Subject: Palletizing arm for our end-of-line cells

Hello,

We build packing cells for small food and parts firms. We need our own four-axis palletizing robot, because the arms we buy are too big for these cells. We expect to sell 400 a year.

It must carry 8 kg, gripper included, at a reach of 1.5 m from its turning axis. Cartons measure up to 400 × 300 mm. They must stay level all the way and turn half a turn either way about the vertical. Pallets stand on both sides, so the arm must swing at least 140° each way. We need ten cartons a minute over a 110° swing, on two shifts, and ±0.1 mm repeatability for press loading. One infeed is a chute at 29°. A fitter must be able to set the tool to that tilt, but not during the cycle.

The foot bolts to our plinth: four M16 anchors on a 270 mm square, on a top 360 mm square. Higher parts may overhang. Grippers fit ISO 9409-1-63-4-M6 and need an 8 mm air line at 6 bar and six 24 V signals. The supply is 230 V, 3 kW. Our site hoist is rated at 200 kg.

The cells are indoors, at 5 to 40 °C, with cardboard dust; they are wiped, not hosed. The arm works behind a fence and must meet ISO 10218-1. It must hold its load when power fails, take twice the payload's weight at the tool without harm, and let us free a trapped person without drive power.

We aim at a works cost below €9,000 without the control cabinet. Your works has machining, sheet metal, welding, grinding, paint and assembly. It also has the usual suppliers of castings, forgings, mouldings, extrusions, heat treatment, plating and electronics.

Regards

## Design

**What 8 kg at 1.5 m asks of the joints**

The worst static case is the arm stretched fully forward, with the forearm level and the upper arm 20° above level. The links are 620 and 605 mm long, and the shoulder stands 195 mm ahead of the waist axis. If the load is kept level by linkage, it acts on the shoulder as if it hung at the wrist pivot: 8 × 9.81 × 1.188 m = 93 N·m. With the arm's own weight I estimate 392 N·m at the shoulder and 126 N·m at the elbow. A load of twice the payload adds another 93 and 47 N·m.

Those figures rule out a counterweight. Balancing 392 N·m at 0.3 m takes 133 kg, and the arm without it is already about 163 kg against a 200 kg hoist. The shoulder motor therefore carries everything.

**Keeping the carton level without a fifth motor**

A driven wrist pitch would save the crank, lever and rods. It would add a servo, a reducer, a drive and cables, and level would then depend on the control. The cost aim decides for two parallelograms: a lower one with 230 mm short sides and an upper one with 200 mm. Both rods lie in one plane, parallel to their arms. In work neither parallelogram comes within 30° of lying flat: the shoulder's range limits the lower one, and the controller limits the upper one by keeping shoulder plus elbow between 0° and 113°.

The chute's tilt is set where the two parallelograms meet. The bell crank and the level lever are separate ductile iron castings, clamped by two M10 screws and locked by a Ø12 dowel at 60 mm radius. The lever has one reamed hole for level and one for 29° nose-up. At the elbow's peak the dowel sees 410 / 0.06 = 6.8 kN, or 60 MPa in shear. The arm is drawn in the tilted setting, leaning back, and joint angles count from there.

**Where the elbow motor sits**

The elbow motor and its reducer could stand by the shoulder and drive through another crank and rod. That would take about 8 kg off the elbow, which is 8 × 9.81 × 0.583 = 46 N·m at the shoulder. It would also add a link, its pivots and their play. I put the motor on the elbow axis, since on estimated weights the shoulder can just carry it.

**Drives, axis by axis**

Waist and shoulder each have a 2 kW servo and an 81:1 cycloidal reducer of the same type, which keeps the parts list short. The reducers' own bearings carry the links, and their moment rating must be confirmed with the supplier.

- Shoulder: 392 N·m needed, 400 rated, 1,000 peak. The brake holds 10 × 81 = 810 N·m.
- Elbow: 126 N·m needed, 155 rated, 410 peak, from 750 W. The brake holds 3.2 × 81 = 259 N·m.
- Waist: I estimate 70 kg·m² at full reach. 1,000 N·m gives 14 rad/s², so 220°/s comes in about 0.27 s and a 110° swing takes about 0.8 s.
- Flange: an 8 kg carton of 400 × 300 mm has 0.17 kg·m². A 400 W servo with a 50:1 strain wave unit gives 25 N·m rated. Half of that turns the carton 180° in about 0.5 s, inside the 0.8 s swing.

**Iron below, aluminium above**

At 400 a year sand castings fit: the patterns are cheap and ribs and bosses come free. Die-casting tools for links this long would not pay back, and weldments cost hours and distort. The castings are machined mainly at their seats.

The base is grey iron. The turret is ductile iron, because the shoulder's moment enters it through three bracket walls that run out in round toes on a thick sole. The upper arm, forearm and wrist are A356; the two arms are hollow, with general walls of 8 and 7 mm. Iron is 2.7 times as dense, and the shoulder has only 8 N·m to spare. The aluminium is used as cast, with a yield of 85 MPa. A steel ring therefore spreads the load of the shoulder's output screws.

The rods are Ø20 steel with a 12 mm bore. Pressed against a wrist buffer at the elbow's peak, the upper rod carries 410 / (0.2 × sin 28°) = 4.4 kN. It would buckle at about 39 kN. A coarse thread at one end and a fine one at the other set its length by 1 mm a turn.

**Stops that fit in little room**

Polyurethane buffers end the travel of shoulder, elbow and wrist 1 to 2° beyond the working range. The waist has no room for a buffer that could absorb a full-speed crash. Its stop is a padded Ø18 pin of tempered 42CrMo4 under the turret's brim. At the drive's peak it bends at 6.1 kN × 65 mm / 573 mm³ = 690 MPa, only 8% under the 750 MPa at which this steel yields in this size, so it stays elastic if the drawing calls for at least that yield. In a crash at full speed, reach and load it bends for good and is changed through a hatch.

**Cables, air and brake release**

The leads and the air hose enter through a cast box behind the base. They make a rolling loop inside the drum, which gives ±160°. Those for the elbow, wrist and tool go on in a clipped loop at each joint, through the upper arm and along the far side of the forearm. A bracket at the wrist carries the air union and an 8-pin socket. Four push buttons on the box each release one brake. The cabinet's 24 V supply fails with the mains, so a 24 V battery of 5 Ah in the cabinet feeds the buttons, and nothing else. All four brakes draw 0.8 + 0.8 + 0.5 + 0.3 = 2.4 A, which it can give for more than an hour. While drive power is off, relays short the motor windings, to slow a freed arm as it sinks.

Lip seals and O-rings keep dust out of the reducers, and foam gaskets close the connector box at its plate and battery cover. The turret's tub is open at the top, so dust can settle there and in the drum, and reach the box through the neck. The three large reducers can be regreased.

**Building and servicing it**

1. The base takes its box, waist reducer and stop pin.
2. The harness is fed in, the turret goes on, then the waist motor and the rod anchor.
3. The shoulder drive and upper arm follow.
4. The forearm arrives with its elbow drive built in. Six M10 screws clamp the crank's stub shaft, the arm and the reducer together.
5. The crank, the wrist and the rods close the linkage.

The drum has no door. The clips of the loop are reached through the turret's harness slot and from its tub.

**Check against the brief**

- Payload 8 kg: to be tested. On estimated weights it uses 392 of the shoulder's 400 N·m. If the weighed parts need more, the arm must get lighter.
- Reach 1.5 m: met, 195 + 583 + 605 + 119 = 1,502 mm with the flange level. A forearm of 595 mm would miss it by 8 mm; the 10 mm more cost the shoulder about 2 N·m.
- Swing 140°: met, ±160°. Half a turn of the carton: met, ±360°.
- Level carton and 29° setting: met by geometry. In the tilted setting the wrist's buffer is met when shoulder plus elbow reach 86°, so the controller must end that sum sooner there.
- Ten cartons a minute, ±0.1 mm and 3 kW: to be tested. The waist alone peaks at 1,000 N·m × 3.84 rad/s = 3.8 kW, so the controller must cap the drives' total power, and the cycle must be worked out with that cap. The turret may let the tool sag about 1 mm at full reach.
- Two-shift life: not met yet, because the turret's middle toe needs more iron. The rest is to be tested.
- Plinth: met, with a 326 mm foot and Ø18 holes on 270 mm. Tool face: met, with four M6 on a 63 mm circle, a 40 mm recess and a 6 mm pin hole.
- Air line and six signals: met, with an 8 mm hose, unions for 10 bar and eight pins.
- Mass: my budget was 150 kg and the links add up to about 163 kg. Met against 200 kg, to be weighed.
- Holding without power: met on brake torque. Twice the payload: 485 N·m against 810 at the shoulder and 173 against 259 at the elbow; to be tested on the structure.
- Dust: not met yet, because the connector box is open toward the neck. The seals are to be tested.
- Temperature and ISO 10218-1: to be tested. The stop circuit's performance level must be worked out too.
- Freeing a trapped person: met for the release itself, since the battery gives the brakes their 2.4 A without drive power. How fast the arm then sinks is to be tested, and it must be held.
- Cost: not costed, so €9,000 isn't shown until the parts list is priced. Passive levelling, like drives at waist and shoulder, and the sand castings serve it.

Three weak spots remain. The middle toe of the turret's bracket works near its estimated fatigue limit at peak torque. A crash against a wrist buffer can yield the as-cast aluminium locally, so the wrist and rod bearings must be inspected afterwards. That stays open: the lugs and the horn need more section, sized for the crash, or the castings a T6 hardening. A full-speed waist crash costs a stop pin.

**The sinking arm, and what else holds up release**

Release waits for the three points below, and for the sums and changes asked for above. The model that follows has neither the toe's new iron, the foam plug nor the stronger lugs and horn yet.

- Sinking arm: its speed must be measured at full reach, with the brakes released and the windings shorted.
- Middle toe: a crack there would drop the arm, so it needs more iron, sized by a new fatigue calculation; that may cost room round the waist motor.
- Dust: a slit foam plug round the leads must close the box toward the neck. It must let them slide, because the connector plate comes off with its leads on and draws their slack from the drum. The leads fan out there toward their sockets, so the plug's place and slits have to be worked out, and tried by drawing the plate off.

design.py (build123d, millimetres) builds the pieces and their assembly, and ends with product, the parts list, where each made piece names the folder of its shop programs. Its other words: bodies: what moves as one, the first standing still; joins: how the copies of a body hold; joints: a tree, each at 0 in the pose drawn; holds_by: the pair that keeps a setting, or hand, or load; stops: copies that meet at the end of a range; loops: pins that close a linkage; couples: gears, screws, belts and cables; cables: drawn only; order: each copy with the way it comes from, and how far; show: about six seconds of the product at work; stands: false if it is held, hung or bolted down; mounted: what a wall, door or bench holds; comes_out: pulls right out; yearly: how many are made in a year; spec: the ratings, loads, sizes and flows of such a product; drives: what moves each axis; tools: tool points with their payload; unit: two parts of one bought reducer or screw; tolerances: datums, sizes and fits that matter, by piece. Part 1 of 5:

FILE: design.py
"""Four-axis palletizing robot: 8 kg payload, 1.5 m reach."""

from functools import cache
from math import acos, asin, atan2, cos, degrees, hypot, radians, sin, tan
from typing import NamedTuple

from build123d import *


# Axes. Angles count from +x (rearward) up and over to the front.
SHOULDER_X, SHOULDER_Z = -195, 466
UPPER_ARM, UPPER_ARM_ANGLE = 620, 47
FOREARM, FOREARM_ANGLE = 605, 151
WRIST_PITCH = 29  # nose-up as it stands; the level clamp takes this out for palletizing
FLANGE_X, FLANGE_Y = 119, -76  # tool face, ahead of and below the wrist pivot
CRANK, CRANK_ANGLE = 230, 14  # short sides of the lower parallelogram
LEVER, LEVER_ANGLE = 200, 92  # short sides of the upper parallelogram
ROD_Y = 120  # plane of both rods; each lies exactly parallel to its arm, as levelling needs

DRAFT, BLEND = 1.2, 3  # of the castings
FIT = 0.03  # taken off a spigot or pin that slides into a bore
LEAD_IN = 0.8
DOWEL_POSITION = 0.015  # the zone of a dowel hole's axis where two round dowels share a load
SLOT_TRAVEL = 1  # of a second dowel in its slot, along the line to the first
PITCH = {3: 0.5, 4: 0.7, 5: 0.8, 6: 1, 8: 1.25, 10: 1.5, 12: 1.75, 20: 2.5}
CLEARANCE = {3: 3.4, 4: 4.5, 5: 5.5, 6: 6.6, 8: 9, 10: 11, 12: 13.5}
HEAD = {3: 5.5, 4: 7, 5: 8.5, 6: 10, 8: 13, 10: 16, 12: 18}
DRILL_POINT, JIG_POINT = 140, 118  # the grease ways are drilled in jigs
CORD, GROOVE_W, GROOVE_DEPTH = 2, 2.8, 1.5  # all O-rings and their grooves
UP = (Align.CENTER, Align.CENTER, Align.MIN)
DOWN = (Align.CENTER, Align.CENTER, Align.MAX)


class Holes(NamedTuple):
    """Like holes that enter one face. The plane's z points out of the metal; depth is that of the thread or the full diameter."""

    plane: Plane
    points: list
    d: float
    depth: float
    kind: str = "plain"  # plain, tap or ream
    through: bool = False
    counterbore: tuple = None  # diameter, depth
    fine: float = None  # pitch of a fine thread
    passage: float = None  # depth of a grease way that goes on behind the thread

    @property
    def pitch(self):
        return self.fine or PITCH[self.d]

    @property
    def drill(self):
        return round(self.d - {"plain": 0, "ream": 0.2}[self.kind] if self.kind != "tap" else self.d - self.pitch, 2)

    @property
    def drilled(self):
        return self.passage or self.depth + (0 if self.through or self.kind == "plain" else 3 * self.pitch if self.kind == "tap" else 1.5)

    @property
    def from_behind(self):
        """The same through holes, entered from the other face."""
        return self._replace(plane=Plane(self.plane.offset(-self.depth).origin, x_dir=self.plane.x_dir, z_dir=-self.plane.z_dir), points=flipped(self.points))


class Servo(NamedTuple):
    frame: float
    length: float  # flange face to the end of the body
    flange: float
    pilot: float
    pilot_h: float
    pcd: float
    bolt: int
    shaft: float
    shaft_l: float
    key: tuple  # width, length
    end_screw: int
    stator: tuple  # outside, bore, from, to
    bearing: tuple  # bore, outside, width
    brake: tuple  # outside, from, to
    cover: tuple  # encoder cover: diameter, length


class Cycloidal(NamedTuple):
    flange_d: float
    case_d: float
    flange_from: float  # all lengths from the output face
    flange_to: float
    case_to: float
    pcd: float
    bolt: int
    output_d: float
    output_pcd: float
    output_bolt: int
    output_count: int
    thread: float
    pilot: float
    dowel: tuple  # diameter, angle
    face_rings: tuple  # bores of the O-rings that the output face takes, inside and outside the bolts
    crank_r: float
    crank_d: float
    pinion_d: float
    hub_d: float


class Clip(NamedTuple):
    bundle: float
    width: float
    screw: int
    reach: float  # from the bundle to the screw


class Buffer(NamedTuple):
    d: float
    length: float
    r: float  # from the joint's axis to the middle of its face
    y: float
    angle: float  # of its face, which lies on a radius


LARGE_CLIP, SMALL_CLIP, CLIP_BAND, CLIP_LEGS, CLIP_NUT = Clip(32, 15, 6, 24), Clip(22, 12, 5, 18), 2.3, 1.8, 4
CLIP_PAD, CLIP_TILT = (20, 38), 20  # a clip at the end of a moving loop stands on a sloped pad, so that the loop bows away from the casting

# Hard stops: polyurethane buffers of 92 Shore A meet cast lugs squarely, OVERRUN beyond each end of a range
WAIST_RANGE, SHOULDER_RANGE, ELBOW_RANGE, SUM_RANGE, OVERRUN = (-160, 160), (0, 113), (-89, 16), (0, 113), 2  # the sum is shoulder + elbow
SHOULDER_BUFFER, ELBOW_BUFFER, WRIST_BUFFER, STUD = Buffer(40, 32, 89, 102, 32), Buffer(30, 25, 107, 55, 28), Buffer(30, 16, 66, 53, 163), (8, 10)
HORN_BUFFER = Buffer(30, 40, 108, 60, SUM_RANGE[1] + OVERRUN - WRIST_PITCH)  # it meets the horn's back edge when the wrist has turned by this angle
REAR_OVERRUN, REAR_STROKE = 1, 12  # the shoulder's rear buffer is met sooner, and has this many degrees to give before the arm nears the lower rod's eye
STOP_GRIP, STOP_DOWEL = 25, (12, 28)  # of the M12 screws and the dowels that hold the shoulder's block

# Bought drive units
LARGE_SERVO = Servo(130, 165, 12, 110, 5, 145, 8, 22, 35, (6, 20), 6, (112, 66, 32, 92), (25, 52, 15), (100, 122, 156), (84, 44))
ELBOW_SERVO = Servo(80, 120, 9, 70, 3, 90, 6, 19, 35, (6, 20), 5, (68, 40, 24, 70), (20, 37, 9), (62, 90, 114), (76, 24))
WRIST_SERVO = Servo(60, 96, 7, 50, 3, 70, 5, 14, 30, (5, 10), 5, (50, 28, 20, 54), (15, 28, 7), (46, 72, 91), (56, 20))
LARGE_REDUCER = Cycloidal(190, 160, 22, 46, 62, 175, 8, 126, 90, 12, 8, 18, 56, (8, 90), (64, 110), 36, 14, 24, 35)
ELBOW_REDUCER = Cycloidal(145, 124, 18, 38, 52, 135, 6, 96, 66, 10, 6, 14.5, 36, (6, 60), (44,), 27, 10, 18, 30)
CASE_BOLTS, OUTPUT_PILOT_H = 16, 4
CYCLOIDAL_RATIO, STRAIN_WAVE_RATIO = 81, 50
WAVE_FLANGE_D, WAVE_CASE_D, WAVE_OUTPUT_D, WAVE_RECESS_D, WAVE_PILOT_D = 93, 72, 54, 62, 14
WAVE_FLANGE_FROM, WAVE_LENGTH, WAVE_PCD, WAVE_OUTPUT_PCD = 28, 43, 82, 28
LARGE_ADAPTER, ELBOW_ADAPTER, WRIST_ADAPTER, ADAPTER_SPIGOT = 22, 18, 12, 6  # thicknesses
SEAL_W, SEAL_SEAT = 7, 7.5
HUB_SEAL, ELBOW_SEAL, PIVOT_SEAL, WRIST_SEAL = (35, 52), (30, 47), (30, 47), (14, 26)  # shaft, bore
CRANK_BEARING, PIVOT_BEARING, ROD_BEARING = (30, 55, 17), (25, 47, 15), (17, 35, 10)  # 32006, 32005, 6003-2RS
SHIM = 1  # under each bearing cap; picked from 0.4 to 1.2 at assembly to set the preload

# Base
FOOT, FOOT_H, FOOT_HOLES, FOOT_PAD_Z = 326, 24, 270, 28
CHANNEL_W, CHANNEL_H = 65, 6
DRUM_R, DRUM_TOP, DRUM_BORE_R = 162, 174, 151
NECK_W, NECK_END, NECK_BOTTOM, NECK_TOP = 120, 235, 14, 147
NECK_ROOT = (130, 20)  # where the blend from the neck enters the drum, and its size
NECK_Z = (NECK_BOTTOM + NECK_TOP) / 2
WAIST_Z = 150  # output face of the waist reducer
WAIST_SEAT_Z = WAIST_Z - LARGE_REDUCER.flange_to
PEDESTAL_R, PEDESTAL_FLOOR, BASE_FLOOR = 97, 58, 15
DUCT_ROOF, LOOP_GUARD = 20, (191, 200, 35)  # the neck's roof; bore, outside and height of the guard round the reducer's flange
ZERO_BLOCK_X, ZERO_BLOCK_W, ZERO_BLOCK_Z, ZERO_BLOCK_H = (186, 224), 76, 150, 38
# The waist's stop is a padded pin that stands in the neck and reaches into a track under the brim. It bears the drive's peak torque.
# A crash at full speed, reach and load bends it 28 degrees at about 2000 N m; it is then changed through the hatch in the brim
STOP_R, STOP_STEM, STOP_SHANK, STOP_ROOT_Z, STOP_TOP_Z, STOP_SOCKET = 166, 18, 20, 122, 200, 42
STOP_WELL, STOP_BRIDGE = (72, 22), (52, 72)  # the room that it bends in; thickness and underside of the wall that holds it
STOP_HEAD, STOP_FLAT, STOP_FLAT_Z = 12, (12, 1.5), 100  # across the flats for the pads; length and depth of the flat for its set screw
WAIST_PAD, PAD_PLATE, PAD_SCREW = (16, 22, 36), 3, 4  # width, height and length of a pad on its steel plate, and how far its screw is off the middle
PAD_REACH = STOP_HEAD / 2 + WAIST_PAD[2]
PAD_ANGLE = degrees(asin(PAD_REACH / 2 / STOP_R))  # each pad lies on a chord of the track
WAIST_ZERO_Z = 182

# Connector box
BOX_W, BOX_H, BOX_DEPTH, BOX_WALL, BOX_FLOOR, BOX_CORNER = 286, 134, 60, 6, 8, 6
FOAM, GASKET, GASKET_W, STANDOFF_D, PLATE = 3, 2, 16, 7, 5  # spacer rings at the screws hold the 3 mm foam at 2

# Turret
BRIM_R, BRIM_BOTTOM, BRIM_TOP = 182, 174, 211
TRACK, TRACK_ROOF, TRACK_CORNER = (154, 177), 203, 4.5  # the stop's track under the brim is milled in one set-up with the hub
HATCH_ANGLE, HATCH_Z = 60, 210
HATCH, HATCH_SEAT, HATCH_COVER = (STOP_R, 21, 30), (170.5, 30, 46), (168.5, 25, 46)  # radius, width and angle of each curved slot
TUB_R, TUB_TOP, TUB_FLOOR, TURRET_WALL = 155, 281, 188, 8
WAIST_MOTOR_Z = 214
WAIST_ADAPTER_Z = WAIST_MOTOR_Z - LARGE_ADAPTER
BRACKET_R, BRACKET_Y, WEB_Y = 109, 78, -6
BRACKET_FOOT_X = -160
# The bracket's three walls run out in round toes on a thick sole, which carries the arm's moment into the hub and leaves a well for the waist motor
SOLE_Z, SOLE_RAMP, SIDE_TOE, WEB_TOE, MOTOR_WELL = 206, (-46, -28), 36, 16, 2 * (BRACKET_Y - TURRET_WALL)
OUTLET_X, OUTLET_Y = (-139, -50), 183
ARM_Y = 82  # output faces of the shoulder and elbow reducers
SHOULDER_MOTOR_Y = -30
SHOULDER_ADAPTER_Y = SHOULDER_MOTOR_Y + LARGE_ADAPTER
SHOULDER_SEAT_Y = ARM_Y - LARGE_REDUCER.flange_to
SHOULDER_STOP_ANGLE, SHOULDER_STOP_Y, SHOULDER_STOP_H, SHOULDER_STOP_X, SHOULDER_STOP_W = 78, 81, 42, (72, 154), 70

# Upper arm: x along it, y to its rear, z across
ARM_NEAR, ARM_PARTING, ARM_WALL, ARM_EDGE = 85, 100, 8, 9
ARM_ROWS = [(20, 61, 156), (68, 60, 159), (130, 58, 176), (300, 53, 176), (490, 47, 164), (600, 43, 161)]  # x, half depth, far face
ARM_BOSS_R, ARM_BOSS_Y, ARM_FLOOR_Y = 66, 160, 102
ARM_HEAD_R, ARM_HEAD_Y, STUB_Y = 53, 163, 100
ARM_WINDOWS, ARM_WINDOW = [(175, 178), (380, 175)], (80, 44)  # x and face; length and width
# Each stop lug: the angle of its face, the side that it lies on, its reach and its far face; the rear one passes under the lower rod
ARM_LUGS = [(UPPER_ARM_ANGLE + SHOULDER_STOP_ANGLE + limit + way * SHOULDER_BUFFER.angle, way, reach, far) for limit, way, reach, far in ((SHOULDER_RANGE[1] + OVERRUN, 1, 104, 120), (SHOULDER_RANGE[0] - REAR_OVERRUN, -1, 113, 109))]
ARM_LUG_BACK = (30, 100)  # thickness at tip and heel; each lug runs on into the beam as a buttress
ARM_LUG_Y = ARM_NEAR + 1  # their near face
ARM_EAR_Y, ELBOW_STOP_X, ELBOW_STOP_W, ELBOW_STOP_H = 102, (92, 133), 70, 42  # an ear beyond the elbow carries the elbow's block, 5 clear of the forearm
PRESSURE_RING = (66, 111, 5)  # steel, between the shoulder's output screws and the aluminium
ZERO_PIN, SHOULDER_ZERO_R, SHOULDER_ZERO_ANGLE = 6, 102, ARM_LUGS[1][0] - 6  # pins through holes in line zero the axes, with the upper arm upright and the forearm level

# Forearm: x along it, y up, z across
FOREARM_Y, FOREARM_WALL, FOREARM_EDGE = 35, 7, 6
BOSS_R, BOSS_NEAR, RECESS_R, NOSE_R = 87, -42, 72, 38
FOREARM_WINDOWS, FOREARM_WINDOW, FOREARM_WINDOW_TILT = [(155, 32), (503, 8)], (92, 32), -3
ELBOW_MOTOR_Y = -20
ELBOW_ADAPTER_Y = ELBOW_MOTOR_Y + ELBOW_ADAPTER
ELBOW_SEAT_Y = ARM_Y - ELBOW_REDUCER.flange_to
ZERO_RING_Y = ARM_Y - ELBOW_REDUCER.flange_from
BOSS_FAR = ZERO_RING_Y - 1
NOSE_Y = 36
DRESS_PAD, DRESS_PAD_AT = (18, 14, 58), (445, 48)  # a pad across the forearm's back, whose thread takes the clip of a gripper's hose
ZERO_RING, ZERO_RING_R, ZERO_R = 8, 85, 93
FOREARM_LUGS = [(FOREARM_ANGLE - UPPER_ARM_ANGLE + limit + way * (OVERRUN + ELBOW_BUFFER.angle), way) for limit, way in zip(ELBOW_RANGE, (-1, 1))]
FOREARM_LUG_Y = BOSS_FAR - 0.5  # far face of its stop lugs
WRIST_LUG, HORN_LUG = (32, 21), (40, 30)  # width and thickness of the lugs that carry the wrist's two buffers
NOSE_WALL, NOSE_WALL_X = 16, (400, 440)  # the far wall thickens under them

# Wrist: x forward, y up, z across
RING_R, RING_BOTTOM, RING_TOP, RING_BORE = 64, -37, -2, 95
FORK_R, FORK_GAP, FORK_Y, FORK_FACE, FORK_ROOT = 35, 39, 62, 65, 48
HORN_Y, HORN_R, CHEEK_Y, CHEEK_H = 50, 28, 26, 140
HORN_FAR, HORN_HEEL, HORN_FOOT = 82, (61, 22), (40, 158)  # the horn is 32 thick toward the rod, and runs down the ring's far flank
HORN_WEB = [(0, -24), (76, -24), (76, 60), (66, 60), (59, 24, 10), (0, 24)]  # it joins the horn to the far pivot boss
PIP, PIP_AT = (10, 4), (84, -8)  # diameter and height of the small boss on the near flank
CAP_H, PIVOT_BEARING_Y = 15, 47
NOSE_FLANGE, NOSE_D, NOSE_END = 10, 82, -60
WAVE_Y = -56  # output face of the strain wave unit
TOOL_D, TOOL_H = 80, 12
TAIL_ANGLE = WRIST_BUFFER.angle + WRIST_PITCH + OVERRUN  # the fork's tail meets the forearm's buffer 28 degrees before the upper parallelogram lies flat
NOTCH_W, NOTCH_R, NOTCH_DEPTH = 4, 38.5, 3  # a key laid in the notches of nose and flange zeroes the flange

# Levelling linkage
ROD_D, ROD_BORE, ROD_THREAD, ROD_GAP = 20, 12, 42, 56  # the gap lies between a pin and the rod's end
EYE_R, EYE_W, EYE_SHANK, EYE_SHANK_D, LUG_R = 24, 32, 82, 30, 25
LUG_GAP, LUG_GRIP, NUT_ROOM = 19, 36, 34  # rod plane to a lug's face; the pin's length in it; counterbore
ANCHOR_R, ANCHOR_NEAR, ANCHOR_WEB, ANCHOR_FOOT = 47, 62, 76, 18
ANCHOR_REBATE = 22  # from the pin to a rebate in the head's far side, which the upper arm enters on its rear buffer's stroke
LEVER_Y, CLAMP_Y, CRANK_Y = 168, 182, 196  # lever from the first to the second, crank on to the third
HUB_D, HUB_NEAR, CRANK_BEARING_Y, CRANK_SPACER = 76, 126, 136, 8
CLAMP_R, CLAMP_ANGLES = 60, (35, 150)  # with the flange level, the screws bear on their slots' ends
LEVEL_DOWEL, LEVEL_DOWEL_ANGLE = (12, 28), 201  # it stays in, through crank and lever; the lever has a hole for the level flange and one for the nose-up one
CRANK_RIB, LEVER_RIB = (79, 14, 170), (76, 16, 152)  # start, half width and near face of the ribs that carry the rods' offset


def polar(r, angle, x=0, y=0):
    return x + r * cos(radians(angle)), y + r * sin(radians(angle))


def circle_of(pcd, count, start=0, x=0, y=0):
    return [polar(pcd / 2, start + 360 * k / count, x, y) for k in range(count)]


def corners(dx, dy, x=0, y=0):
    return [(x + i * dx / 2, y + j * dy / 2) for i, j in ((1, 1), (-1, 1), (-1, -1), (1, -1))]


def link(at, angle, y=0):
    """Frame of a link in the arm's plane: x along the link, z along the joint's axis."""
    return Location(Plane((at[0], y, at[1]), x_dir=(cos(radians(angle)), 0, sin(radians(angle))), z_dir=(0, 1, 0)))


def top(z):
    return Plane.XY.offset(z)


def under(z):
    """A face that looks down; its y runs against the piece's."""
    return Plane((0, 0, z), x_dir=(1, 0, 0), z_dir=(0, 0, -1))


def side(r, angle, z):
    """A spot on a round wall about z."""
    return Plane((*polar(r, angle), z), x_dir=(0, 0, 1), z_dir=(*polar(1, angle), 0))


SHOULDER = (SHOULDER_X, SHOULDER_Z)
ELBOW = polar(UPPER_ARM, UPPER_ARM_ANGLE, *SHOULDER)
WRIST = polar(FOREARM, FOREARM_ANGLE, *ELBOW)
ANCHOR_PIN = polar(CRANK, CRANK_ANGLE, *SHOULDER)
CRANK_PIN = polar(CRANK, CRANK_ANGLE, *ELBOW)
LEVER_PIN = polar(LEVER, LEVER_ANGLE, *ELBOW)
HORN_PIN = polar(LEVER, LEVER_ANGLE, *WRIST)
HORN = polar(LEVER, 180 - WRIST_PITCH - LEVER_ANGLE)  # the same pin in the wrist's frame
SHOULDER_FRAME = link(SHOULDER, 0)
WRIST_AXIS = Plane((FLANGE_X, 0, 0), x_dir=(1, 0, 0), z_dir=(0, -1, 0))  # in the wrist's frame, toward the tool


def outline(*points):
    """A closed outline; a third number rounds that corner."""
    turn = sum(a[0] * b[1] - a[1] * b[0] for a, b in zip(points, points[1:] + points[:1]))
    with BuildSketch() as sketch:
        Polygon(*[p[:2] for p in (points if turn > 0 else points[::-1])], align=None)
        for x, y, radius in [p for p in points if len(p) == 3]:
            fillet(sketch.vertices().sort_by_distance((x, y, 0))[0], radius)
    return sketch.sketch


def section(*points):
    """Half the section of a round piece, as (radius, z)."""
    return Plane.XZ * outline(*points)


def profile(*points):
    """The half section of a turned piece, as (radius, z); a third number chamfers that corner."""
    result = []
    for before, (r, z, *size), after in zip(points[-1:] + points, points, points[1:] + points[:1]):
        for other in (before, after) if size else ():
            share = size[0] / hypot(other[0] - r, other[1] - z)
            result.append((r + (other[0] - r) * share, z + (other[1] - z) * share))
        result += [] if size else [(r, z)]
    return result


def disc(r, x=0, y=0):
    with BuildSketch() as sketch:
        with Locations((x, y)):
            Circle(r)
    return sketch.sketch


def panel(length, width, radius, x=0, y=0):
    return outline(*[(*p, radius) for p in corners(length, width, x, y)])


def oval(length, width, x=0, y=0, angle=0):
    with BuildSketch() as sketch:
        with Locations((x, y)):
            SlotOverall(length, width, rotation=angle)
    return sketch.sketch


def curved_slot(r, width, length, angle):
    with BuildSketch() as sketch:
        SlotArc(Edge.make_circle(r, start_angle=angle - length / 2, end_angle=angle + length / 2), width)
    return sketch.sketch


def tangent(centre, r, point, way):
    """Where a line from the point touches the circle."""
    dx, dy = point[0] - centre[0], point[1] - centre[1]
    return polar(r, degrees(atan2(dy, dx) + way * acos(r / hypot(dx, dy))), *centre)


def teardrop(centre, r, *points):
    """An outline that leaves a circle counter-clockwise, runs through the points and comes back to it."""
    leave, back = tangent(centre, r, points[0], -1), tangent(centre, r, points[-1], 1)
    with BuildSketch() as sketch:
        with BuildLine():
            edge = Polyline(leave, *points, back)
            TangentArc(back, leave, tangent=edge % 1)
        make_face()
    return sketch.sketch


def drafted(sketch, z0, z1, parting, edge=0, draft=DRAFT):
    """A prism of a casting: it narrows away from the parting, and its far edges are rounded."""
    start = min(max(parting, z0), z1)
    with BuildPart() as prism:
        for end in {z0, z1} - {start}:
            extrude(top(start) * sketch, amount=end - start, taper=draft)
        if edge:
            fillet([e for end in {z0, z1} - {start} for e in prism.edges().filter_by_position(Axis.Z, end - 0.01, end + 0.01) if e.bounding_box().size.Z < 0.01], edge)
    return prism.part


def drilled(*patterns):
    """The metal that these holes take away."""
    cutters = []
    for holes in patterns:
        r, core = holes.d / 2, holes.drill / 2
        steps = [(holes.counterbore[0] / 2, 3), (holes.counterbore[0] / 2, -holes.counterbore[1]), (r, -holes.counterbore[1])] if holes.counterbore else [(r, 3)]
        if holes.through:
            steps += [(r, -holes.depth - 1), (0, -holes.depth - 1)]
        else:
            steps += [(r, -holes.depth)] + [(core, -holes.depth), (core, -holes.drilled)] * (holes.kind != "plain") + [(0, -holes.drilled - core / tan(radians((JIG_POINT if holes.passage else DRILL_POINT) / 2)))]
        with BuildPart() as cutter:
            revolve(section((0, 3), *steps), Axis.Z)
        cutters += [holes.plane.location * Pos(*point) * cutter.part for point in holes.points]
    return cutters


def dowel_slot(holes):
    """The room for a second dowel, which only clocks its piece: a slot along the plane's x."""
    length, width = holes.d + FIT + SLOT_TRAVEL, holes.d + FIT
    with BuildPart() as slot:
        extrude(holes.plane * oval(length, width, *holes.points[0]), amount=-holes.depth)
    return slot.part


def seat(d, mouth, floor, lead_in=LEAD_IN):
    """Half the section of a bore from its mouth to its floor, with a lead-in."""
    way = 1 if mouth > floor else -1
    return section((0, mouth + way), (d / 2 + lead_in, mouth + way), (d / 2 + lead_in, mouth), (d / 2, mouth - way * lead_in), (d / 2, floor), (0, floor))


def stop_lug(angle, way, root, reach, tip, heel):
    """A lug whose face lies on a radius; it thickens from its tip to its heel on the side that way gives."""
    return Rot(0, 0, angle) * outline((root, 0), (reach, 0, 4), (reach, way * tip, 4), (root, way * heel))


def clip_seat(at, heading, tilt):
    """Where a clip stands whose bundle runs along this heading and dips by the tilt."""
    return Pos(*at) * Rot(0, 0, heading) * Rot(0, tilt, 0) * Rot(0, 0, -90)


def clip_pad(at, heading, tilt, foot):
    with BuildPart() as pad:
        add(drafted(Pos(*at[:2]) * Rot(0, 0, heading) * panel(*CLIP_PAD, 5, 0, -SMALL_CLIP.reach / 2), foot, at[2] + CLIP_PAD[0], 0))
        split(bisect_by=Plane(clip_seat(at, heading, tilt)), keep=Keep.BOTTOM)
    return pad.part


def clip_hole(clip, depth, through=True):
    return Holes(Plane(clip_seat(*clip)), [(SMALL_CLIP.reach, 0)], SMALL_CLIP.screw, depth, "tap", through)


def buffer_holes(buffer, z):
    """The threads for a buffer on each side of a block that lies along x."""
    seats = [Rot(0, 0, way * buffer.angle) * Plane((buffer.r, -way * buffer.length, z), x_dir=(1, 0, 0), z_dir=(0, way, 0)).location for way in (1, -1)]
    return [Holes(Plane(at), [(0, 0)], STUD[0], STUD[1] + 2, "tap") for at in seats]


def flank_y(x, angle, setback):
    """Half the width, at x, of a wedge whose flanks lie so far behind the radii at this angle."""
    return x * tan(radians(angle)) - setback / cos(radians(angle))


def wedge_block(buffer, ends, width):
    """The outline of a stop block whose flanks carry two buffers."""
    (tip, back), slope = ends, tan(radians(buffer.angle))
    narrow = flank_y(tip, buffer.angle, buffer.length)
    half = [(tip, narrow, 2), (tip + (width / 2 - narrow) / slope, width / 2, 2), (back, width / 2, 6)]
    return outline(*half, *[(x, -y, radius) for x, y, radius in half[::-1]])


def stop_bolts(height, points):
    return Holes(top(height), points, CLEARANCE[12], height, through=True, counterbore=(20, height - STOP_GRIP))


def case_points(unit):
    return circle_of(unit.pcd, CASE_BOLTS, 180 / CASE_BOLTS)


def output_points(unit, x=0):
    return circle_of(unit.output_pcd, unit.output_count, 180 / unit.output_count, x)


def dowel_point(unit, x=0):
    return [polar(unit.output_pcd / 2, unit.dowel[1], x)]


def motor_points(servo):
    return circle_of(servo.pcd, 4, 45)


def flipped(points):
    return [(x, -y) for x, y in points]


# ---------------------------------------------------------------- base

ANCHOR_BOLT_HOLES = Holes(top(FOOT_PAD_Z), corners(FOOT_HOLES, FOOT_HOLES), 18, FOOT_PAD_Z, through=True)  # for M16 floor anchors
FLOOR_DOWELS = Holes(under(0), [(-146, 98), (146, -98)], 10, 14, "ream")
WAIST_CASE_HOLES = Holes(top(WAIST_SEAT_Z), case_points(LARGE_REDUCER), 8, 19, "tap")
ZERO_BLOCK_HOLES = Holes(top(ZERO_BLOCK_Z), [(sum(ZERO_BLOCK_X) / 2, y) for y in (-14, 14)], 8, ZERO_BLOCK_Z - NECK_TOP + DUCT_ROOF, "tap", True)
ZERO_BLOCK_DOWELS = Holes(top(ZERO_BLOCK_Z), [(sum(ZERO_BLOCK_X) / 2, y) for y in (-28, 28)], 8, 8, "ream")
STOP_SOCKET_HOLE = Holes(top(STOP_ROOT_Z), [(STOP_R, 0)], STOP_SHANK, STOP_SOCKET, "ream")
STOP_SET_MOUTH = Holes(Plane((STOP_R, NECK_W / 2, STOP_FLAT_Z), x_dir=(1, 0, 0), z_dir=(0, 1, 0)), [(0, 0)], CLEARANCE[10], 28)
STOP_SET_HOLE = STOP_SET_MOUTH._replace(d=10, depth=(NECK_W - STOP_SHANK) / 2 + 2, kind="tap", through=True)
BOX_PLANE = Plane((NECK_END, 0, NECK_Z), x_dir=(0, 1, 0), z_dir=(1, 0, 0))
NECK_HOLES = Holes(BOX_PLANE, corners(100, 100), 6, 14, "tap")
WAIST_DRAIN = Holes(side(DRUM_R - 1, 90, PEDESTAL_FLOOR + 5), [(0, 0)], 10, 11, "tap", fine=1, passage=88)
LOOP_R, LOOP_CLIP_R, LOOP_CLIP_ANGLE = 124, 132, -46  # the harness's rolling loop and its lower clip, whose screw a driver reaches through the turret's harness slot
BASE_CLIP_HOLE = Holes(top(BASE_FLOOR), [polar(LOOP_CLIP_R - LARGE_CLIP.reach, LOOP_CLIP_ANGLE)], LARGE_CLIP.screw, BASE_FLOOR, "tap", True)
EARTH = 5  # each link has an earth screw of this size
BASE_EARTH_HOLE = Holes(top(BASE_FLOOR), [(120, 45)], EARTH, BASE_FLOOR, "tap", True)


def zero_block_outline(margin=0):
    return panel(ZERO_BLOCK_X[1] - ZERO_BLOCK_X[0] + 2 * margin, ZERO_BLOCK_W + 2 * margin, 6, sum(ZERO_BLOCK_X) / 2)


def base_vault():
    """Half the hollow under the pedestal."""
    return section((0, -5), (PEDESTAL_R - 8, -5), (PEDESTAL_R - 11, PEDESTAL_FLOOR - 9, 8), (0, PEDESTAL_FLOOR - 9))


@cache
def base_shape():
    flank = [(NECK_ROOT[0], NECK_W / 2 + NECK_ROOT[1]), (DRUM_R - 4, NECK_W / 2, NECK_ROOT[1]), (NECK_END + 10, NECK_W / 2)]
    with BuildPart() as base:
        add(drafted(panel(FOOT, FOOT, 6), 0, FOOT_H, NECK_BOTTOM))
        for x, y in ANCHOR_BOLT_HOLES.points:
            add(drafted(disc(21, x, y), FOOT_H - 2, FOOT_PAD_Z, 0, 1))
            fillet(base.edges(Select.NEW), BLEND)
        revolve(section((0, NECK_BOTTOM), (DRUM_R, NECK_BOTTOM), (DRUM_R - 3, DRUM_TOP, 3), (0, DRUM_TOP)), Axis.Z)
        add(drafted(outline(*flank, *[(x, -y, *radius) for x, y, *radius in flank[::-1]]), NECK_BOTTOM, NECK_TOP, NECK_BOTTOM, 4))
        add(drafted(zero_block_outline(2), NECK_TOP - 2, ZERO_BLOCK_Z, 0))
        split(bisect_by=BOX_PLANE, keep=Keep.BOTTOM)
        for size in ((FOOT + 20, CHANNEL_W), (CHANNEL_W, FOOT + 20)):
            add(drafted(panel(*size, 2), -1, CHANNEL_H, -1, draft=8), mode=Mode.SUBTRACT)
        revolve(base_vault(), Axis.Z, mode=Mode.SUBTRACT)
    return base.part


@cache
def base_room():
    """Grease cup, cable ring and neck duct."""
    cup = LARGE_REDUCER.case_d / 2 - 4
    with BuildPart() as room:
        revolve(section((0, PEDESTAL_FLOOR), (cup, PEDESTAL_FLOOR, 4), (cup, WAIST_SEAT_Z), (PEDESTAL_R, WAIST_SEAT_Z), (PEDESTAL_R, BASE_FLOOR, 4), (DRUM_BORE_R + 1, BASE_FLOOR, 4),
                        (DRUM_BORE_R - 1, DRUM_TOP + 5), (0, DRUM_TOP + 5)), Axis.Z)
        extrude(BOX_PLANE.offset(10) * panel(NECK_W - 20, NECK_TOP - NECK_BOTTOM - 10 - DUCT_ROOF, 30, 0, 5 - DUCT_ROOF / 2), amount=130 - NECK_END - 10)
        extrude(Plane.XZ.offset(8 - PEDESTAL_R) * outline((-11, 0), (11, 0), (11, PEDESTAL_FLOOR + 16, 8), (-11, PEDESTAL_FLOOR + 16, 8)), amount=-75, mode=Mode.SUBTRACT)  # rib for the drain
        low, high = STOP_BRIDGE[1], NECK_TOP - DUCT_ROOF
        front, rear = STOP_R - STOP_BRIDGE[0] / 2, STOP_R + STOP_BRIDGE[0] / 2
        extrude(Plane.XZ * outline((front, low, 8), (rear, low, 8), (rear, high), (front, high, 4)), amount=NECK_W / 2, both=True, mode=Mode.SUBTRACT)  # bridge for the stop
    return room.part


def make_base():
    with BuildPart() as base:
        add(base_shape())
        add(base_room(), mode=Mode.SUBTRACT)
        revolve(seat(LARGE_REDUCER.case_d, WAIST_SEAT_Z, WAIST_Z - LARGE_REDUCER.case_to - 2), Axis.Z, mode=Mode.SUBTRACT)
        extrude(top(STOP_ROOT_Z) * oval(*STOP_WELL, STOP_R, 0, 90), amount=DRUM_TOP, mode=Mode.SUBTRACT)
        revolve(Pos(STOP_R, 0, 0) * seat(STOP_SHANK, STOP_ROOT_Z, STOP_ROOT_Z - 2), Axis((STOP_R, 0, 0), (0, 0, 1)), mode=Mode.SUBTRACT)
        add(drilled(ANCHOR_BOLT_HOLES, FLOOR_DOWELS, WAIST_CASE_HOLES, ZERO_BLOCK_HOLES, ZERO_BLOCK_DOWELS, NECK_HOLES, WAIST_DRAIN, BASE_CLIP_HOLE, BASE_EARTH_HOLE), mode=Mode.SUBTRACT)
        add(drilled(STOP_SOCKET_HOLE, STOP_SET_MOUTH, STOP_SET_HOLE), mode=Mode.SUBTRACT)
    return base.part


def make_loop_guard():
    return make_washer(*LOOP_GUARD)


# ---------------------------------------------------------------- stop blocks: the origin is on the joint's axis, level with the sole

ZERO_BLOCK_BOLTS = Holes(top(ZERO_BLOCK_H), ZERO_BLOCK_HOLES.points, CLEARANCE[8], ZERO_BLOCK_H, through=True, counterbore=(15, ZERO_BLOCK_H - STOP_GRIP))
ZERO_BLOCK_PIN = Holes(under(0), flipped(ZERO_BLOCK_DOWELS.points[:1]), ZERO_BLOCK_DOWELS.d, 10, "ream")
ZERO_BLOCK_SLOT = ZERO_BLOCK_PIN._replace(plane=Plane((*ZERO_BLOCK_DOWELS.points[1], 0), x_dir=(0, 1, 0), z_dir=(0, 0, -1)), points=[(0, 0)])
BLOCK_ZERO_HOLE = Holes(side(ZERO_BLOCK_X[1], 0, WAIST_ZERO_Z - ZERO_BLOCK_Z), [(0, 0)], ZERO_PIN, ZERO_BLOCK_X[1] - ZERO_BLOCK_X[0], "ream", True)
SHOULDER_STOP_BOLTS = stop_bolts(SHOULDER_STOP_H, [(130, y) for y in (-21, 21)])
SHOULDER_STOP_PINS = Holes(under(0), [(x, 0) for x in (112, 143)], STOP_DOWEL[0], STOP_DOWEL[1] / 2 + 1, "ream")
SHOULDER_BUFFER_HOLES = buffer_holes(SHOULDER_BUFFER, SHOULDER_BUFFER.y - SHOULDER_STOP_Y)
ELBOW_STOP_BOLTS = Holes(top(ELBOW_STOP_H), [(x, 0) for x in (103, 122)], CLEARANCE[10], ELBOW_STOP_H, through=True, counterbore=(17, 13))
ELBOW_STOP_PINS = Holes(under(0), [(118, y) for y in (-22, 22)], 8, 10, "ream")
ELBOW_BUFFER_HOLES = buffer_holes(ELBOW_BUFFER, ARM_Y - ELBOW_BUFFER.y)


def make_zero_block():
    with BuildPart() as block:
        extrude(zero_block_outline(), amount=ZERO_BLOCK_H)
        add(drilled(ZERO_BLOCK_BOLTS, ZERO_BLOCK_PIN, BLOCK_ZERO_HOLE), mode=Mode.SUBTRACT)
        add(dowel_slot(ZERO_BLOCK_SLOT), mode=Mode.SUBTRACT)
    return block.part


def make_shoulder_stop():
    with BuildPart() as block:
        extrude(wedge_block(SHOULDER_BUFFER, SHOULDER_STOP_X, SHOULDER_STOP_W), amount=SHOULDER_STOP_H)
        add(drilled(SHOULDER_STOP_BOLTS, SHOULDER_STOP_PINS, *SHOULDER_BUFFER_HOLES), mode=Mode.SUBTRACT)
    return block.part


def make_elbow_stop():
    with BuildPart() as block:
        extrude(wedge_block(ELBOW_BUFFER, ELBOW_STOP_X, ELBOW_STOP_W), amount=ELBOW_STOP_H)
        add(drilled(ELBOW_STOP_BOLTS, ELBOW_STOP_PINS, *ELBOW_BUFFER_HOLES), mode=Mode.SUBTRACT)
    return block.part


# ---------------------------------------------------------------- the waist's stop pin: the origin is on its axis, at the floor

STOP_END_Z, PAD_LEDGE_Z = STOP_ROOT_Z - STOP_SOCKET - 2.5, STOP_TOP_Z - WAIST_PAD[1]  # its tip stands in the drill's cone; a ledge under each pad's plate keeps the pad from turning
STOP_PIN = profile((0, STOP_END_Z), ((STOP_SHANK - FIT) / 2, STOP_END_Z, 3), ((STOP_SHANK - FIT) / 2, STOP_ROOT_Z - 2), (STOP_STEM / 2, STOP_ROOT_Z + 2), (STOP_STEM / 2, STOP_TOP_Z, 1), (0, STOP_TOP_Z))
PAD_HOLES = [Holes(Plane(Rot(0, 0, way * PAD_ANGLE) * Plane((0, way * STOP_HEAD / 2, PAD_LEDGE_Z + WAIST_PAD[1] / 2), x_dir=(1, 0, 0), z_dir=(0, way, 0)).location), [(0, PAD_SCREW)], 4, STOP_HEAD + 1, "tap", True) for way in (1, -1)]


def make_waist_stop():
    with BuildPart() as pin:
        revolve(section(*STOP_PIN), Axis.Z)
        with Locations(*[holes.plane for holes in PAD_HOLES]):
            Box(STOP_STEM, WAIST_PAD[1], STOP_STEM, align=UP, mode=Mode.SUBTRACT)
        with Locations((0, STOP_SHANK / 2, STOP_FLAT_Z)):
            Box(STOP_SHANK, 2 * STOP_FLAT[1], STOP_FLAT[0], mode=Mode.SUBTRACT)
        add(drilled(*PAD_HOLES), mode=Mode.SUBTRACT)
    return pin.part


# ---------------------------------------------------------------- connector box: x across, y up, z rearward

BOARD_X, BOARD_W, BOARD_H, BOARD_Z, BOARD = -98, 60, 96, 14, 1.6
BOX_HOLES = Holes(top(BOX_FLOOR + 1), NECK_HOLES.points, CLEARANCE[6], BOX_FLOOR + 1, through=True)
RIM_HOLES = Holes(top(BOX_DEPTH), corners(BOX_W - 16, BOX_H - 16) + [(0, way * (BOX_H / 2 - 8)) for way in (1, -1)], 4, 11, "tap")
BOARD_HOLES = Holes(top(BOARD_Z), corners(BOARD_W - 10, BOARD_H - 10, BOARD_X), 3, 7.5, "tap")
BOX_WINDOW = 76
PLATE_Z = BOX_DEPTH + GASKET
SOCKETS, SOCKET_CUTOUT, SOCKET_HOLES = [(-27, 0), (27, 0)], [(35, 88), (35, 68)], [(32, 103), (32, 83)]  # bulkhead housings of size 16B and 10B
BUTTONS, BUTTON_HOLE = [(BOARD_X, y) for y in (-39, -13, 13, 39)], 16.2
BATTERY_AT, BATTERY_WINDOW, BATTERY_COVER, BATTERY_SCREWS = (96, 14), (38, 68, 3), (68, 84, 5), (52, 68)
AIR_AT, AIR_HOLE, EARTH_AT = (76, -43), 16.2, (112, -43)
SOCKET_TAPS = Holes(top(PLATE), [p for at, size in zip(SOCKETS, SOCKET_HOLES) for p in corners(*size, *at)], 4, PLATE, "tap", True)
BATTERY_TAPS = Holes(top(PLATE), corners(*BATTERY_SCREWS, *BATTERY_AT), 4, PLATE, "tap", True)
PLATE_BOLTS = Holes(top(PLATE), RIM_HOLES.points, CLEARANCE[4], PLATE, through=True)
EARTH_TAP = Holes(top(PLATE), [EARTH_AT], EARTH, PLATE, "tap", True)
# Outline, window and screws of the two gaskets
BOX_GASKET = (BOX_W, BOX_H, BOX_CORNER), (BOX_W - 2 * GASKET_W, BOX_H - 2 * GASKET_W, BOX_CORNER), RIM_HOLES.points
BATTERY_GASKET = BATTERY_COVER, BATTERY_WINDOW, corners(*BATTERY_SCREWS)
COVER = 2
PACK_HOLES = Holes(top(COVER), [(0, -20), (0, 20)], CLEARANCE[3], COVER, through=True)


@cache
def box_shape():
    with BuildPart() as hollow:
        add(drafted(panel(BOX_W - 2 * BOX_WALL, BOX_H - 2 * BOX_WALL, 6), BOX_FLOOR, BOX_DEPTH + 5, BOX_DEPTH + 5, 3))
        for x, y in RIM_HOLES.points:
            add(drafted(disc(7.5, x, y), 2, BOX_DEPTH + 6, 0), mode=Mode.SUBTRACT)
        for x, y in BOARD_HOLES.points:
            add(drafted(disc(5.5, x, y), 2, BOARD_Z, 0, draft=3), mode=Mode.SUBTRACT)
        for x, y in BOX_HOLES.points:
            add(drafted(disc(6.5, x, y), 2, BOX_FLOOR + 1, 0, draft=3), mode=Mode.SUBTRACT)
    with BuildPart() as box:
        add(drafted(panel(BOX_W, BOX_H, BOX_CORNER), 2, BOX_DEPTH, BOX_DEPTH, 3))
        add(drafted(panel(NECK_W - 6, BOX_H - 12, 5), 0, 4, 4))
        add(hollow.part, mode=Mode.SUBTRACT)
        add(drafted(panel(BOX_WINDOW, BOX_WINDOW, 20), -5, BOX_FLOOR + 3, BOX_DEPTH, draft=2), mode=Mode.SUBTRACT)
    return box.part


def make_connector_box():
    with BuildPart() as box:
        add(box_shape())
        add(drilled(BOX_HOLES, RIM_HOLES, BOARD_HOLES), mode=Mode.SUBTRACT)
    return box.part


def make_gasket(outside, window, screw_points):
    with BuildPart() as gasket:
        with BuildSketch():
            RectangleRounded(*outside)
            RectangleRounded(*window, mode=Mode.SUBTRACT)
            with Locations(screw_points):
                Circle(STANDOFF_D / 2, mode=Mode.SUBTRACT)
        extrude(amount=FOAM)
    return gasket.part


def connector_plate_flat():
    with BuildSketch() as flat:
        RectangleRounded(BOX_W, BOX_H, BOX_CORNER)
        for at, size in zip(SOCKETS, SOCKET_CUTOUT):
            with Locations(at):
                RectangleRounded(*size, 2, mode=Mode.SUBTRACT)
        with Locations(BATTERY_AT):
            RectangleRounded(*BATTERY_WINDOW, mode=Mode.SUBTRACT)
        for points, d in ((BUTTONS, BUTTON_HOLE), ([AIR_AT], AIR_HOLE)):
            with Locations(points):
                Circle(d / 2, mode=Mode.SUBTRACT)
    return flat.sketch


def make_connector_plate():
    with BuildPart() as plate:
        extrude(connector_plate_flat(), amount=PLATE)
        add(drilled(PLATE_BOLTS, SOCKET_TAPS, BATTERY_TAPS, EARTH_TAP), mode=Mode.SUBTRACT)
    return plate.part


def make_battery_cover():
    with BuildPart() as cover:
        with BuildSketch():
            RectangleRounded(*BATTERY_COVER)
            with Locations(corners(*BATTERY_SCREWS)):
                Circle(CLEARANCE[4] / 2, mode=Mode.SUBTRACT)
        extrude(amount=COVER)
        add(drilled(PACK_HOLES), mode=Mode.SUBTRACT)
    return cover.part


def make_brake_board():
    with BuildPart() as board:
        with BuildSketch():
            RectangleRounded(BOARD_W, BOARD_H, 2)
            with Locations([(x - BOARD_X, y) for x, y in BOARD_HOLES.points]):
                Circle(1.6, mode=Mode.SUBTRACT)
        extrude(amount=BOARD)
    return board.part


# ---------------------------------------------------------------- turret

ANCHOR_FOOT_SIZE, ANCHOR_FOOT_Y = (104, 50), 94
HARNESS_SLOT, HARNESS_ANGLE, TUB_WEB = (84, 46), 16, 9  # the largest plug passes beside the bundle
HARNESS_AT = polar(117, HARNESS_ANGLE)
TURRET_RECESS_Z, HOUSING_BORE, SHOULDER_CAVITY = 170, 194, (128, 5)
OUTLET_FLOOR, OUTLET_WALL, OUTLET_CLIP_AT = 217, 8, (-96, 268)
WAIST_OUTPUT_HOLES = Holes(under(WAIST_Z), output_points(LARGE_REDUCER), CLEARANCE[12], TURRET_RECESS_Z - WAIST_Z, through=True)
WAIST_DOWEL = Holes(under(WAIST_Z), flipped(dowel_point(LARGE_REDUCER)), 8, 10, "ream")
WAIST_MOTOR_HOLES = Holes(top(WAIST_ADAPTER_Z), motor_points(LARGE_SERVO), 8, 18, "tap")
ANCHOR_HOLES = Holes(top(WAIST_ADAPTER_Z), corners(82, 28, ANCHOR_PIN[0], ANCHOR_FOOT_Y), 8, 16, "tap")
ANCHOR_DOWELS = Holes(top(WAIST_ADAPTER_Z), [(ANCHOR_PIN[0] + x, ANCHOR_FOOT_Y + 15) for x in (-20, 20)], 8, 8, "ream")
SHOULDER_CASE_HOLES = Holes(Plane(SHOULDER_FRAME).offset(SHOULDER_SEAT_Y), case_points(LARGE_REDUCER), 8, 19, "tap")
SHOULDER_MOTOR_HOLES = Holes(Plane(SHOULDER_FRAME * under(SHOULDER_ADAPTER_Y).location), motor_points(LARGE_SERVO), 8, 18, "tap")
SHOULDER_STOP_FRAME = SHOULDER_FRAME * Rot(0, 0, SHOULDER_STOP_ANGLE)
SHOULDER_STOP_HOLES = Holes(Plane(SHOULDER_STOP_FRAME).offset(SHOULDER_STOP_Y), SHOULDER_STOP_BOLTS.points, 12, 24, "tap", True)
SHOULDER_STOP_DOWELS = Holes(SHOULDER_STOP_HOLES.plane, SHOULDER_STOP_PINS.points, STOP_DOWEL[0], STOP_DOWEL[1] / 2, "ream")
# Three seats for DIN 580 M12 eye bolts, round the centre of mass of the robot with its upper arm upright; the eyes come off for work
EYE_BOSS_R, EYE_BOSS_H, EYE_SEAT, TUB_EYES = 18, 26, (32, 2), [polar(136, -62), (-30, 163)]
CROWN_Z, CROWN_Y = SHOULDER_Z + BRACKET_R - EYE_SEAT[1], -8  # the flat for the eye on the bracket, and its near end
CROWN_EYE = Holes(top(CROWN_Z), [(SHOULDER_X, 11)], 12, 24, "tap")
LIFTING_HOLES = [Holes(top(TUB_TOP), [at], 12, EYE_BOSS_H, "tap", True, EYE_SEAT) for at in TUB_EYES]
OUTLET_CLIP_HOLE = Holes(Plane(link((0, 0), 0, OUTLET_Y)), [(OUTLET_CLIP_AT[0] + SMALL_CLIP.reach, -OUTLET_CLIP_AT[1])], SMALL_CLIP.screw, OUTLET_WALL, "tap", True)
TURRET_CLIP_R, TURRET_CLIP_ANGLE = 114, -40  # the rolling loop's upper clip hangs under the tub

TURRET_CLIP_HOLE = Holes(top(TUB_FLOOR), [polar(TURRET_CLIP_R + LARGE_CLIP.reach, TURRET_CLIP_ANGLE)], CLEARANCE[LARGE_CLIP.screw], TUB_WEB, through=True)
TURRET_EARTH_HOLE = Holes(top(TUB_FLOOR), [(125, -42)], EARTH, TUB_WEB, "tap", True)
WAIST_ZERO_HOLE = Holes(side(BRIM_R, 0, WAIST_ZERO_Z), [(0, 0)], ZERO_PIN, BRIM_R - TRACK[1], "ream", True)
HATCH_HOLES = Holes(top(HATCH_Z), [polar(HATCH_COVER[0], HATCH_ANGLE + way * HATCH_COVER[2] / 2) for way in (1, -1)], 4, HATCH_Z - TRACK_ROOF, "tap", True)
SHOULDER_ZERO_HOLE = Holes(Plane(SHOULDER_FRAME).offset(BRACKET_Y), [polar(SHOULDER_ZERO_R, SHOULDER_ZERO_ANGLE - 90)], ZERO_PIN, 10, "ream")


def bracket_outline(inset=0, rear=0, foot=BRIM_TOP - 8):
    """Side view of the shoulder bracket in the shoulder's frame, where y points down."""
    toe = (BRACKET_FOOT_X - SHOULDER_X, SHOULDER_Z - BRIM_TOP)
    touch = tangent((0, 0), BRACKET_R, toe, 1)
    slope, depth = (toe[0] - touch[0]) / (toe[1] - touch[1]), SHOULDER_Z - foot
    return teardrop((0, 0), BRACKET_R - inset, (BRACKET_R + rear, depth), (toe[0] + slope * (depth - toe[1]) + inset * hypot(1, slope), depth))


def shoulder_stop_pad(radius):
    """In the shoulder's frame."""
    inner, outer = HOUSING_BORE / 2 - 8, SHOULDER_STOP_X[1] + 2
    return Rot(0, 0, SHOULDER_STOP_ANGLE) * panel(outer - inner, SHOULDER_STOP_W + 2, radius, (outer + inner) / 2)


def stop_track(inset=0):
    """It runs all round but for the lug at the front, whose faces meet the pads squarely."""
    pad_end = Rot(0, 0, WAIST_RANGE[1] + OVERRUN) * Pos(STOP_R, 0, 0) * Rot(0, 0, PAD_ANGLE)
    face = [tuple((pad_end * Pos(x, PAD_REACH - inset, 0)).position)[:2] for x in (-WAIST_PAD[0], WAIST_PAD[0])]
    with BuildSketch() as track:
        with Locations(Rot(0, 0, 180)):
            Circle(TRACK[1] - inset)
            Circle(TRACK[0] + inset, mode=Mode.SUBTRACT)
        add(outline(*face, *flipped(face[::-1])), mode=Mode.SUBTRACT)
        fillet(track.vertices(), TRACK_CORNER)
    return track.sketch


@cache
def turret_shape():
    floor, hub = TUB_FLOOR - TUB_WEB, LARGE_REDUCER.output_d / 2 + 2
    foot, rim = SHOULDER_Z - BRIM_TOP, SHOULDER_Z - TUB_TOP
    with BuildPart() as bracket:
        add(drafted(bracket_outline(), -BRACKET_Y, BRACKET_Y, 0, 2))
        add(drafted(outline((-84, 52), (-60, 52), (50, foot + 6), (BRACKET_FOOT_X - SHOULDER_X - 15, foot + 6, 4), (-99, 62, 5)), -4, 12, 0, 3))  # front rib
        add(drafted(panel(OUTLET_X[1] - OUTLET_X[0], TUB_TOP - BRIM_TOP + 7, 4, sum(OUTLET_X) / 2 - SHOULDER_X, (foot + rim + 7) / 2), 70, OUTLET_Y, 0, 3))
        add(drafted(panel(2 * EYE_BOSS_R + 12, EYE_BOSS_H, 4, TUB_EYES[1][0] - SHOULDER_X - 2, rim + EYE_BOSS_H / 2), 130, OUTLET_Y - 1, 0, 2))
        add(drafted(shoulder_stop_pad(5), BRACKET_Y - 3, SHOULDER_STOP_Y, 0))
    with BuildPart() as turret:
        revolve(section((0, WAIST_Z), (hub, WAIST_Z), (hub + 1, WAIST_Z + 6, 4), (hub + 20, WAIST_Z + 14, 4), (hub + 22, floor, 5), (TRACK[1] - 3, floor, 2),
                        (TRACK[1] - 3, BRIM_BOTTOM), (BRIM_R, BRIM_BOTTOM, 2), (BRIM_R, BRIM_TOP - 1, 3), (TUB_R, BRIM_TOP + 2, 3), (TUB_R, TUB_TOP, 3), (0, TUB_TOP)), Axis.Z)
        add(SHOULDER_FRAME * bracket.part)
    return turret.part


@cache
def turret_room():
    """The tub, the pockets in the bracket's leg and the hood round the shoulder motor."""
    rear, rim, foot, bore = BRACKET_R - 1, SHOULDER_Z - TUB_TOP, SHOULDER_Z - BRIM_TOP - 3, TUB_R - TURRET_WALL
    pocket = bracket_outline(TURRET_WALL, 14, BRIM_TOP + 3)
    with BuildPart() as far:
        for part in (bracket_outline(TURRET_WALL, -TURRET_WALL, BRIM_TOP + 3), outline((80, 90), (rear + 14, 90), (rear + 14, foot), (80, foot))):
            extrude(top(WEB_Y + 10) * part, amount=BRACKET_Y - TURRET_WALL - WEB_Y - 10)
        extrude(top(WEB_Y) * disc(BRACKET_R + 1), amount=BRACKET_Y - WEB_Y, mode=Mode.SUBTRACT)
        extrude(top(SHOULDER_STOP_Y - SHOULDER_STOP_HOLES.depth) * shoulder_stop_pad(8), amount=SHOULDER_STOP_HOLES.depth, mode=Mode.SUBTRACT)
    with BuildPart() as hood:
        add(drafted(pocket, -BRACKET_Y - 2, WEB_Y, -BRACKET_Y - 2, 4))
        add(drafted(outline((40, -120), (140, -120), (140, rim + 20), (40, rim + 20)), -BRACKET_Y - 2, WEB_Y, -BRACKET_Y - 2))
        extrude(Plane.XZ * outline((-45, -BRACKET_Y - 2), (58, WEB_Y), (90, WEB_Y), (90, -BRACKET_Y - 2)), amount=120)  # the hood slopes away over the top
        add(drafted(panel(LARGE_SERVO.frame + 4, LARGE_SERVO.frame + 4, 18), SHOULDER_ADAPTER_Y, WEB_Y + 1, 0), mode=Mode.SUBTRACT)
    with BuildPart() as walls:  # the near one runs into the tub's wall
        edge, sole = rear - 1, SHOULDER_Z - SOLE_Z
        for y0, y1, height, toe in ((-BRACKET_Y - 2, TURRET_WALL - BRACKET_Y, rim, SIDE_TOE), (WEB_Y, WEB_Y + 10, rim - 30, WEB_TOE), (BRACKET_Y - TURRET_WALL, BRACKET_Y, rim - 30, SIDE_TOE)):
            extrude(top(y0) * outline((-30, height), (edge, height), (edge, sole, toe), (edge + toe + 1, sole), (edge + toe + 1, sole + 1), (-30, sole + 1)), amount=y1 - y0)
    with BuildPart() as well:
        extrude(top(WAIST_ADAPTER_Z - 1) * panel(MOTOR_WELL, MOTOR_WELL, 16), amount=SOLE_Z - TUB_FLOOR)
        fillet(well.edges().group_by(Axis.Z)[0], BLEND)
    with BuildPart() as footing:
        extrude(Plane.XZ * outline((-TUB_R, TUB_FLOOR), (SOLE_RAMP[1], TUB_FLOOR), (SOLE_RAMP[0], SOLE_Z, 6), (-TUB_R, SOLE_Z)), amount=TUB_R, both=True)
        add(well.part, mode=Mode.SUBTRACT)
    with BuildPart() as room:
        revolve(section((0, TUB_FLOOR), (bore, TUB_FLOOR, 4), (bore, TUB_TOP + 4), (0, TUB_TOP + 4)), Axis.Z)
        extrude(top(OUTLET_FLOOR) * outline((OUTLET_X[0] + 9, BRACKET_Y - 4), (OUTLET_X[1] - 9, BRACKET_Y - 4), (OUTLET_X[1] - 9, OUTLET_Y - OUTLET_WALL, 6), (OUTLET_X[0] + 9, OUTLET_Y - OUTLET_WALL, 6)), amount=TUB_TOP + 3 - OUTLET_FLOOR)
        add([SHOULDER_FRAME * far.part, SHOULDER_FRAME * hood.part])
        add([SHOULDER_FRAME * walls.part, footing.part], mode=Mode.SUBTRACT)
        for pad in turret_pads():
            extrude(top(WAIST_ADAPTER_Z) * pad, amount=-10, mode=Mode.SUBTRACT)
        extrude(top(TUB_TOP - EYE_BOSS_H) * disc(EYE_BOSS_R, *TUB_EYES[0]), amount=EYE_BOSS_H + 5, mode=Mode.SUBTRACT)
        extrude(top(TUB_FLOOR + 1) * oval(*HARNESS_SLOT, *HARNESS_AT, HARNESS_ANGLE + 90), amount=-14)
    return room.part


def turret_pads():
    return panel(LARGE_SERVO.frame + 2, LARGE_SERVO.frame + 2, 14), panel(*ANCHOR_FOOT_SIZE, 10, ANCHOR_PIN[0], ANCHOR_FOOT_Y)


def make_turret():
    case_end = ARM_Y - LARGE_REDUCER.case_to - 1
    with BuildPart() as housing:
        revolve(seat(HOUSING_BORE, SHOULDER_STOP_Y + 1, SHOULDER_SEAT_Y, 0.2), Axis.Z)
        revolve(seat(LARGE_REDUCER.case_d, SHOULDER_SEAT_Y, case_end), Axis.Z)
        revolve(seat(SHOULDER_CAVITY[0], case_end, SHOULDER_CAVITY[1], 0.2), Axis.Z)
        revolve(seat(LARGE_SERVO.pilot, SHOULDER_ADAPTER_Y, case_end), Axis.Z)
    with BuildPart() as turret:
        add(turret_shape())
        add(turret_room(), mode=Mode.SUBTRACT)
        add(SHOULDER_FRAME * housing.part, mode=Mode.SUBTRACT)
        with Locations((SHOULDER_X, CROWN_Y + BRACKET_Y, CROWN_Z)):
            Box(BRACKET_R, 2 * BRACKET_Y, 5, align=UP, mode=Mode.SUBTRACT)
        revolve(seat(LARGE_SERVO.pilot, WAIST_ADAPTER_Z, TURRET_RECESS_Z), Axis.Z, mode=Mode.SUBTRACT)
        revolve(seat(LARGE_REDUCER.pilot, WAIST_Z, TURRET_RECESS_Z + 1), Axis.Z, mode=Mode.SUBTRACT)
        extrude(top(TRACK_ROOF) * stop_track(), amount=BRIM_BOTTOM - TRACK_ROOF - 1, mode=Mode.SUBTRACT)
        for slot, z in ((HATCH, TRACK_ROOF - 1), (HATCH_SEAT, HATCH_Z)):
            extrude(top(z) * curved_slot(*slot, HATCH_ANGLE), amount=TUB_TOP - z, mode=Mode.SUBTRACT)
        add(drilled(WAIST_OUTPUT_HOLES, WAIST_DOWEL, WAIST_MOTOR_HOLES, ANCHOR_HOLES, ANCHOR_DOWELS, SHOULDER_CASE_HOLES, SHOULDER_MOTOR_HOLES, SHOULDER_STOP_HOLES, SHOULDER_STOP_DOWELS), mode=Mode.SUBTRACT)
        add(drilled(OUTLET_CLIP_HOLE, TURRET_CLIP_HOLE, TURRET_EARTH_HOLE, WAIST_ZERO_HOLE, SHOULDER_ZERO_HOLE, CROWN_EYE, *LIFTING_HOLES, HATCH_HOLES), mode=Mode.SUBTRACT)
    return turret.part


def make_hatch_cover():
    with BuildPart() as cover:
        with BuildSketch():
            add(curved_slot(*HATCH_COVER, HATCH_ANGLE))
            with Locations(HATCH_HOLES.points):
                Circle(CLEARANCE[4] / 2, mode=Mode.SUBTRACT)
        extrude(amount=COVER)
    return cover.part


# The anchor's origin is on its pin; y points down.
ANCHOR_SOLE, ANCHOR_PARTING, ANCHOR_STEP_X = ANCHOR_PIN[1] - WAIST_ADAPTER_Z, 90, 33
NEAR_LUG_Y, FAR_LUG_Y = ROD_Y - LUG_GAP, ROD_Y + LUG_GAP
ANCHOR_SOLE_PLANE = Plane((0, ANCHOR_SOLE, 0), x_dir=(1, 0, 0), z_dir=(0, 1, 0))
REBATE_FRAME = Rot(0, 0, REAR_OVERRUN + REAR_STROKE - UPPER_ARM_ANGLE) * Pos(0, -ANCHOR_REBATE, ARM_Y)  # x runs along the rebate's corner
ANCHOR_FOOT_HOLES = Holes(Plane((0, ANCHOR_SOLE - ANCHOR_FOOT, 0), x_dir=(1, 0, 0), z_dir=(0, -1, 0)), [(x - ANCHOR_PIN[0], y) for x, y in ANCHOR_HOLES.points], CLEARANCE[8], ANCHOR_FOOT, through=True)
ANCHOR_FOOT_DOWELS = Holes(ANCHOR_SOLE_PLANE, [(x - ANCHOR_PIN[0], -y) for x, y in ANCHOR_DOWELS.points], 8, 10, "ream")


def pin_hole(face, at, depth):
    """The reamed hole of a rod pin, entered from the nut's side."""
    return Holes(face, [at], ROD_BEARING[0], depth, "ream", True, (NUT_ROOM, depth - LUG_GRIP))


ANCHOR_PIN_HOLE = pin_hole(under(ANCHOR_NEAR), (0, 0), NEAR_LUG_Y - ANCHOR_NEAR)
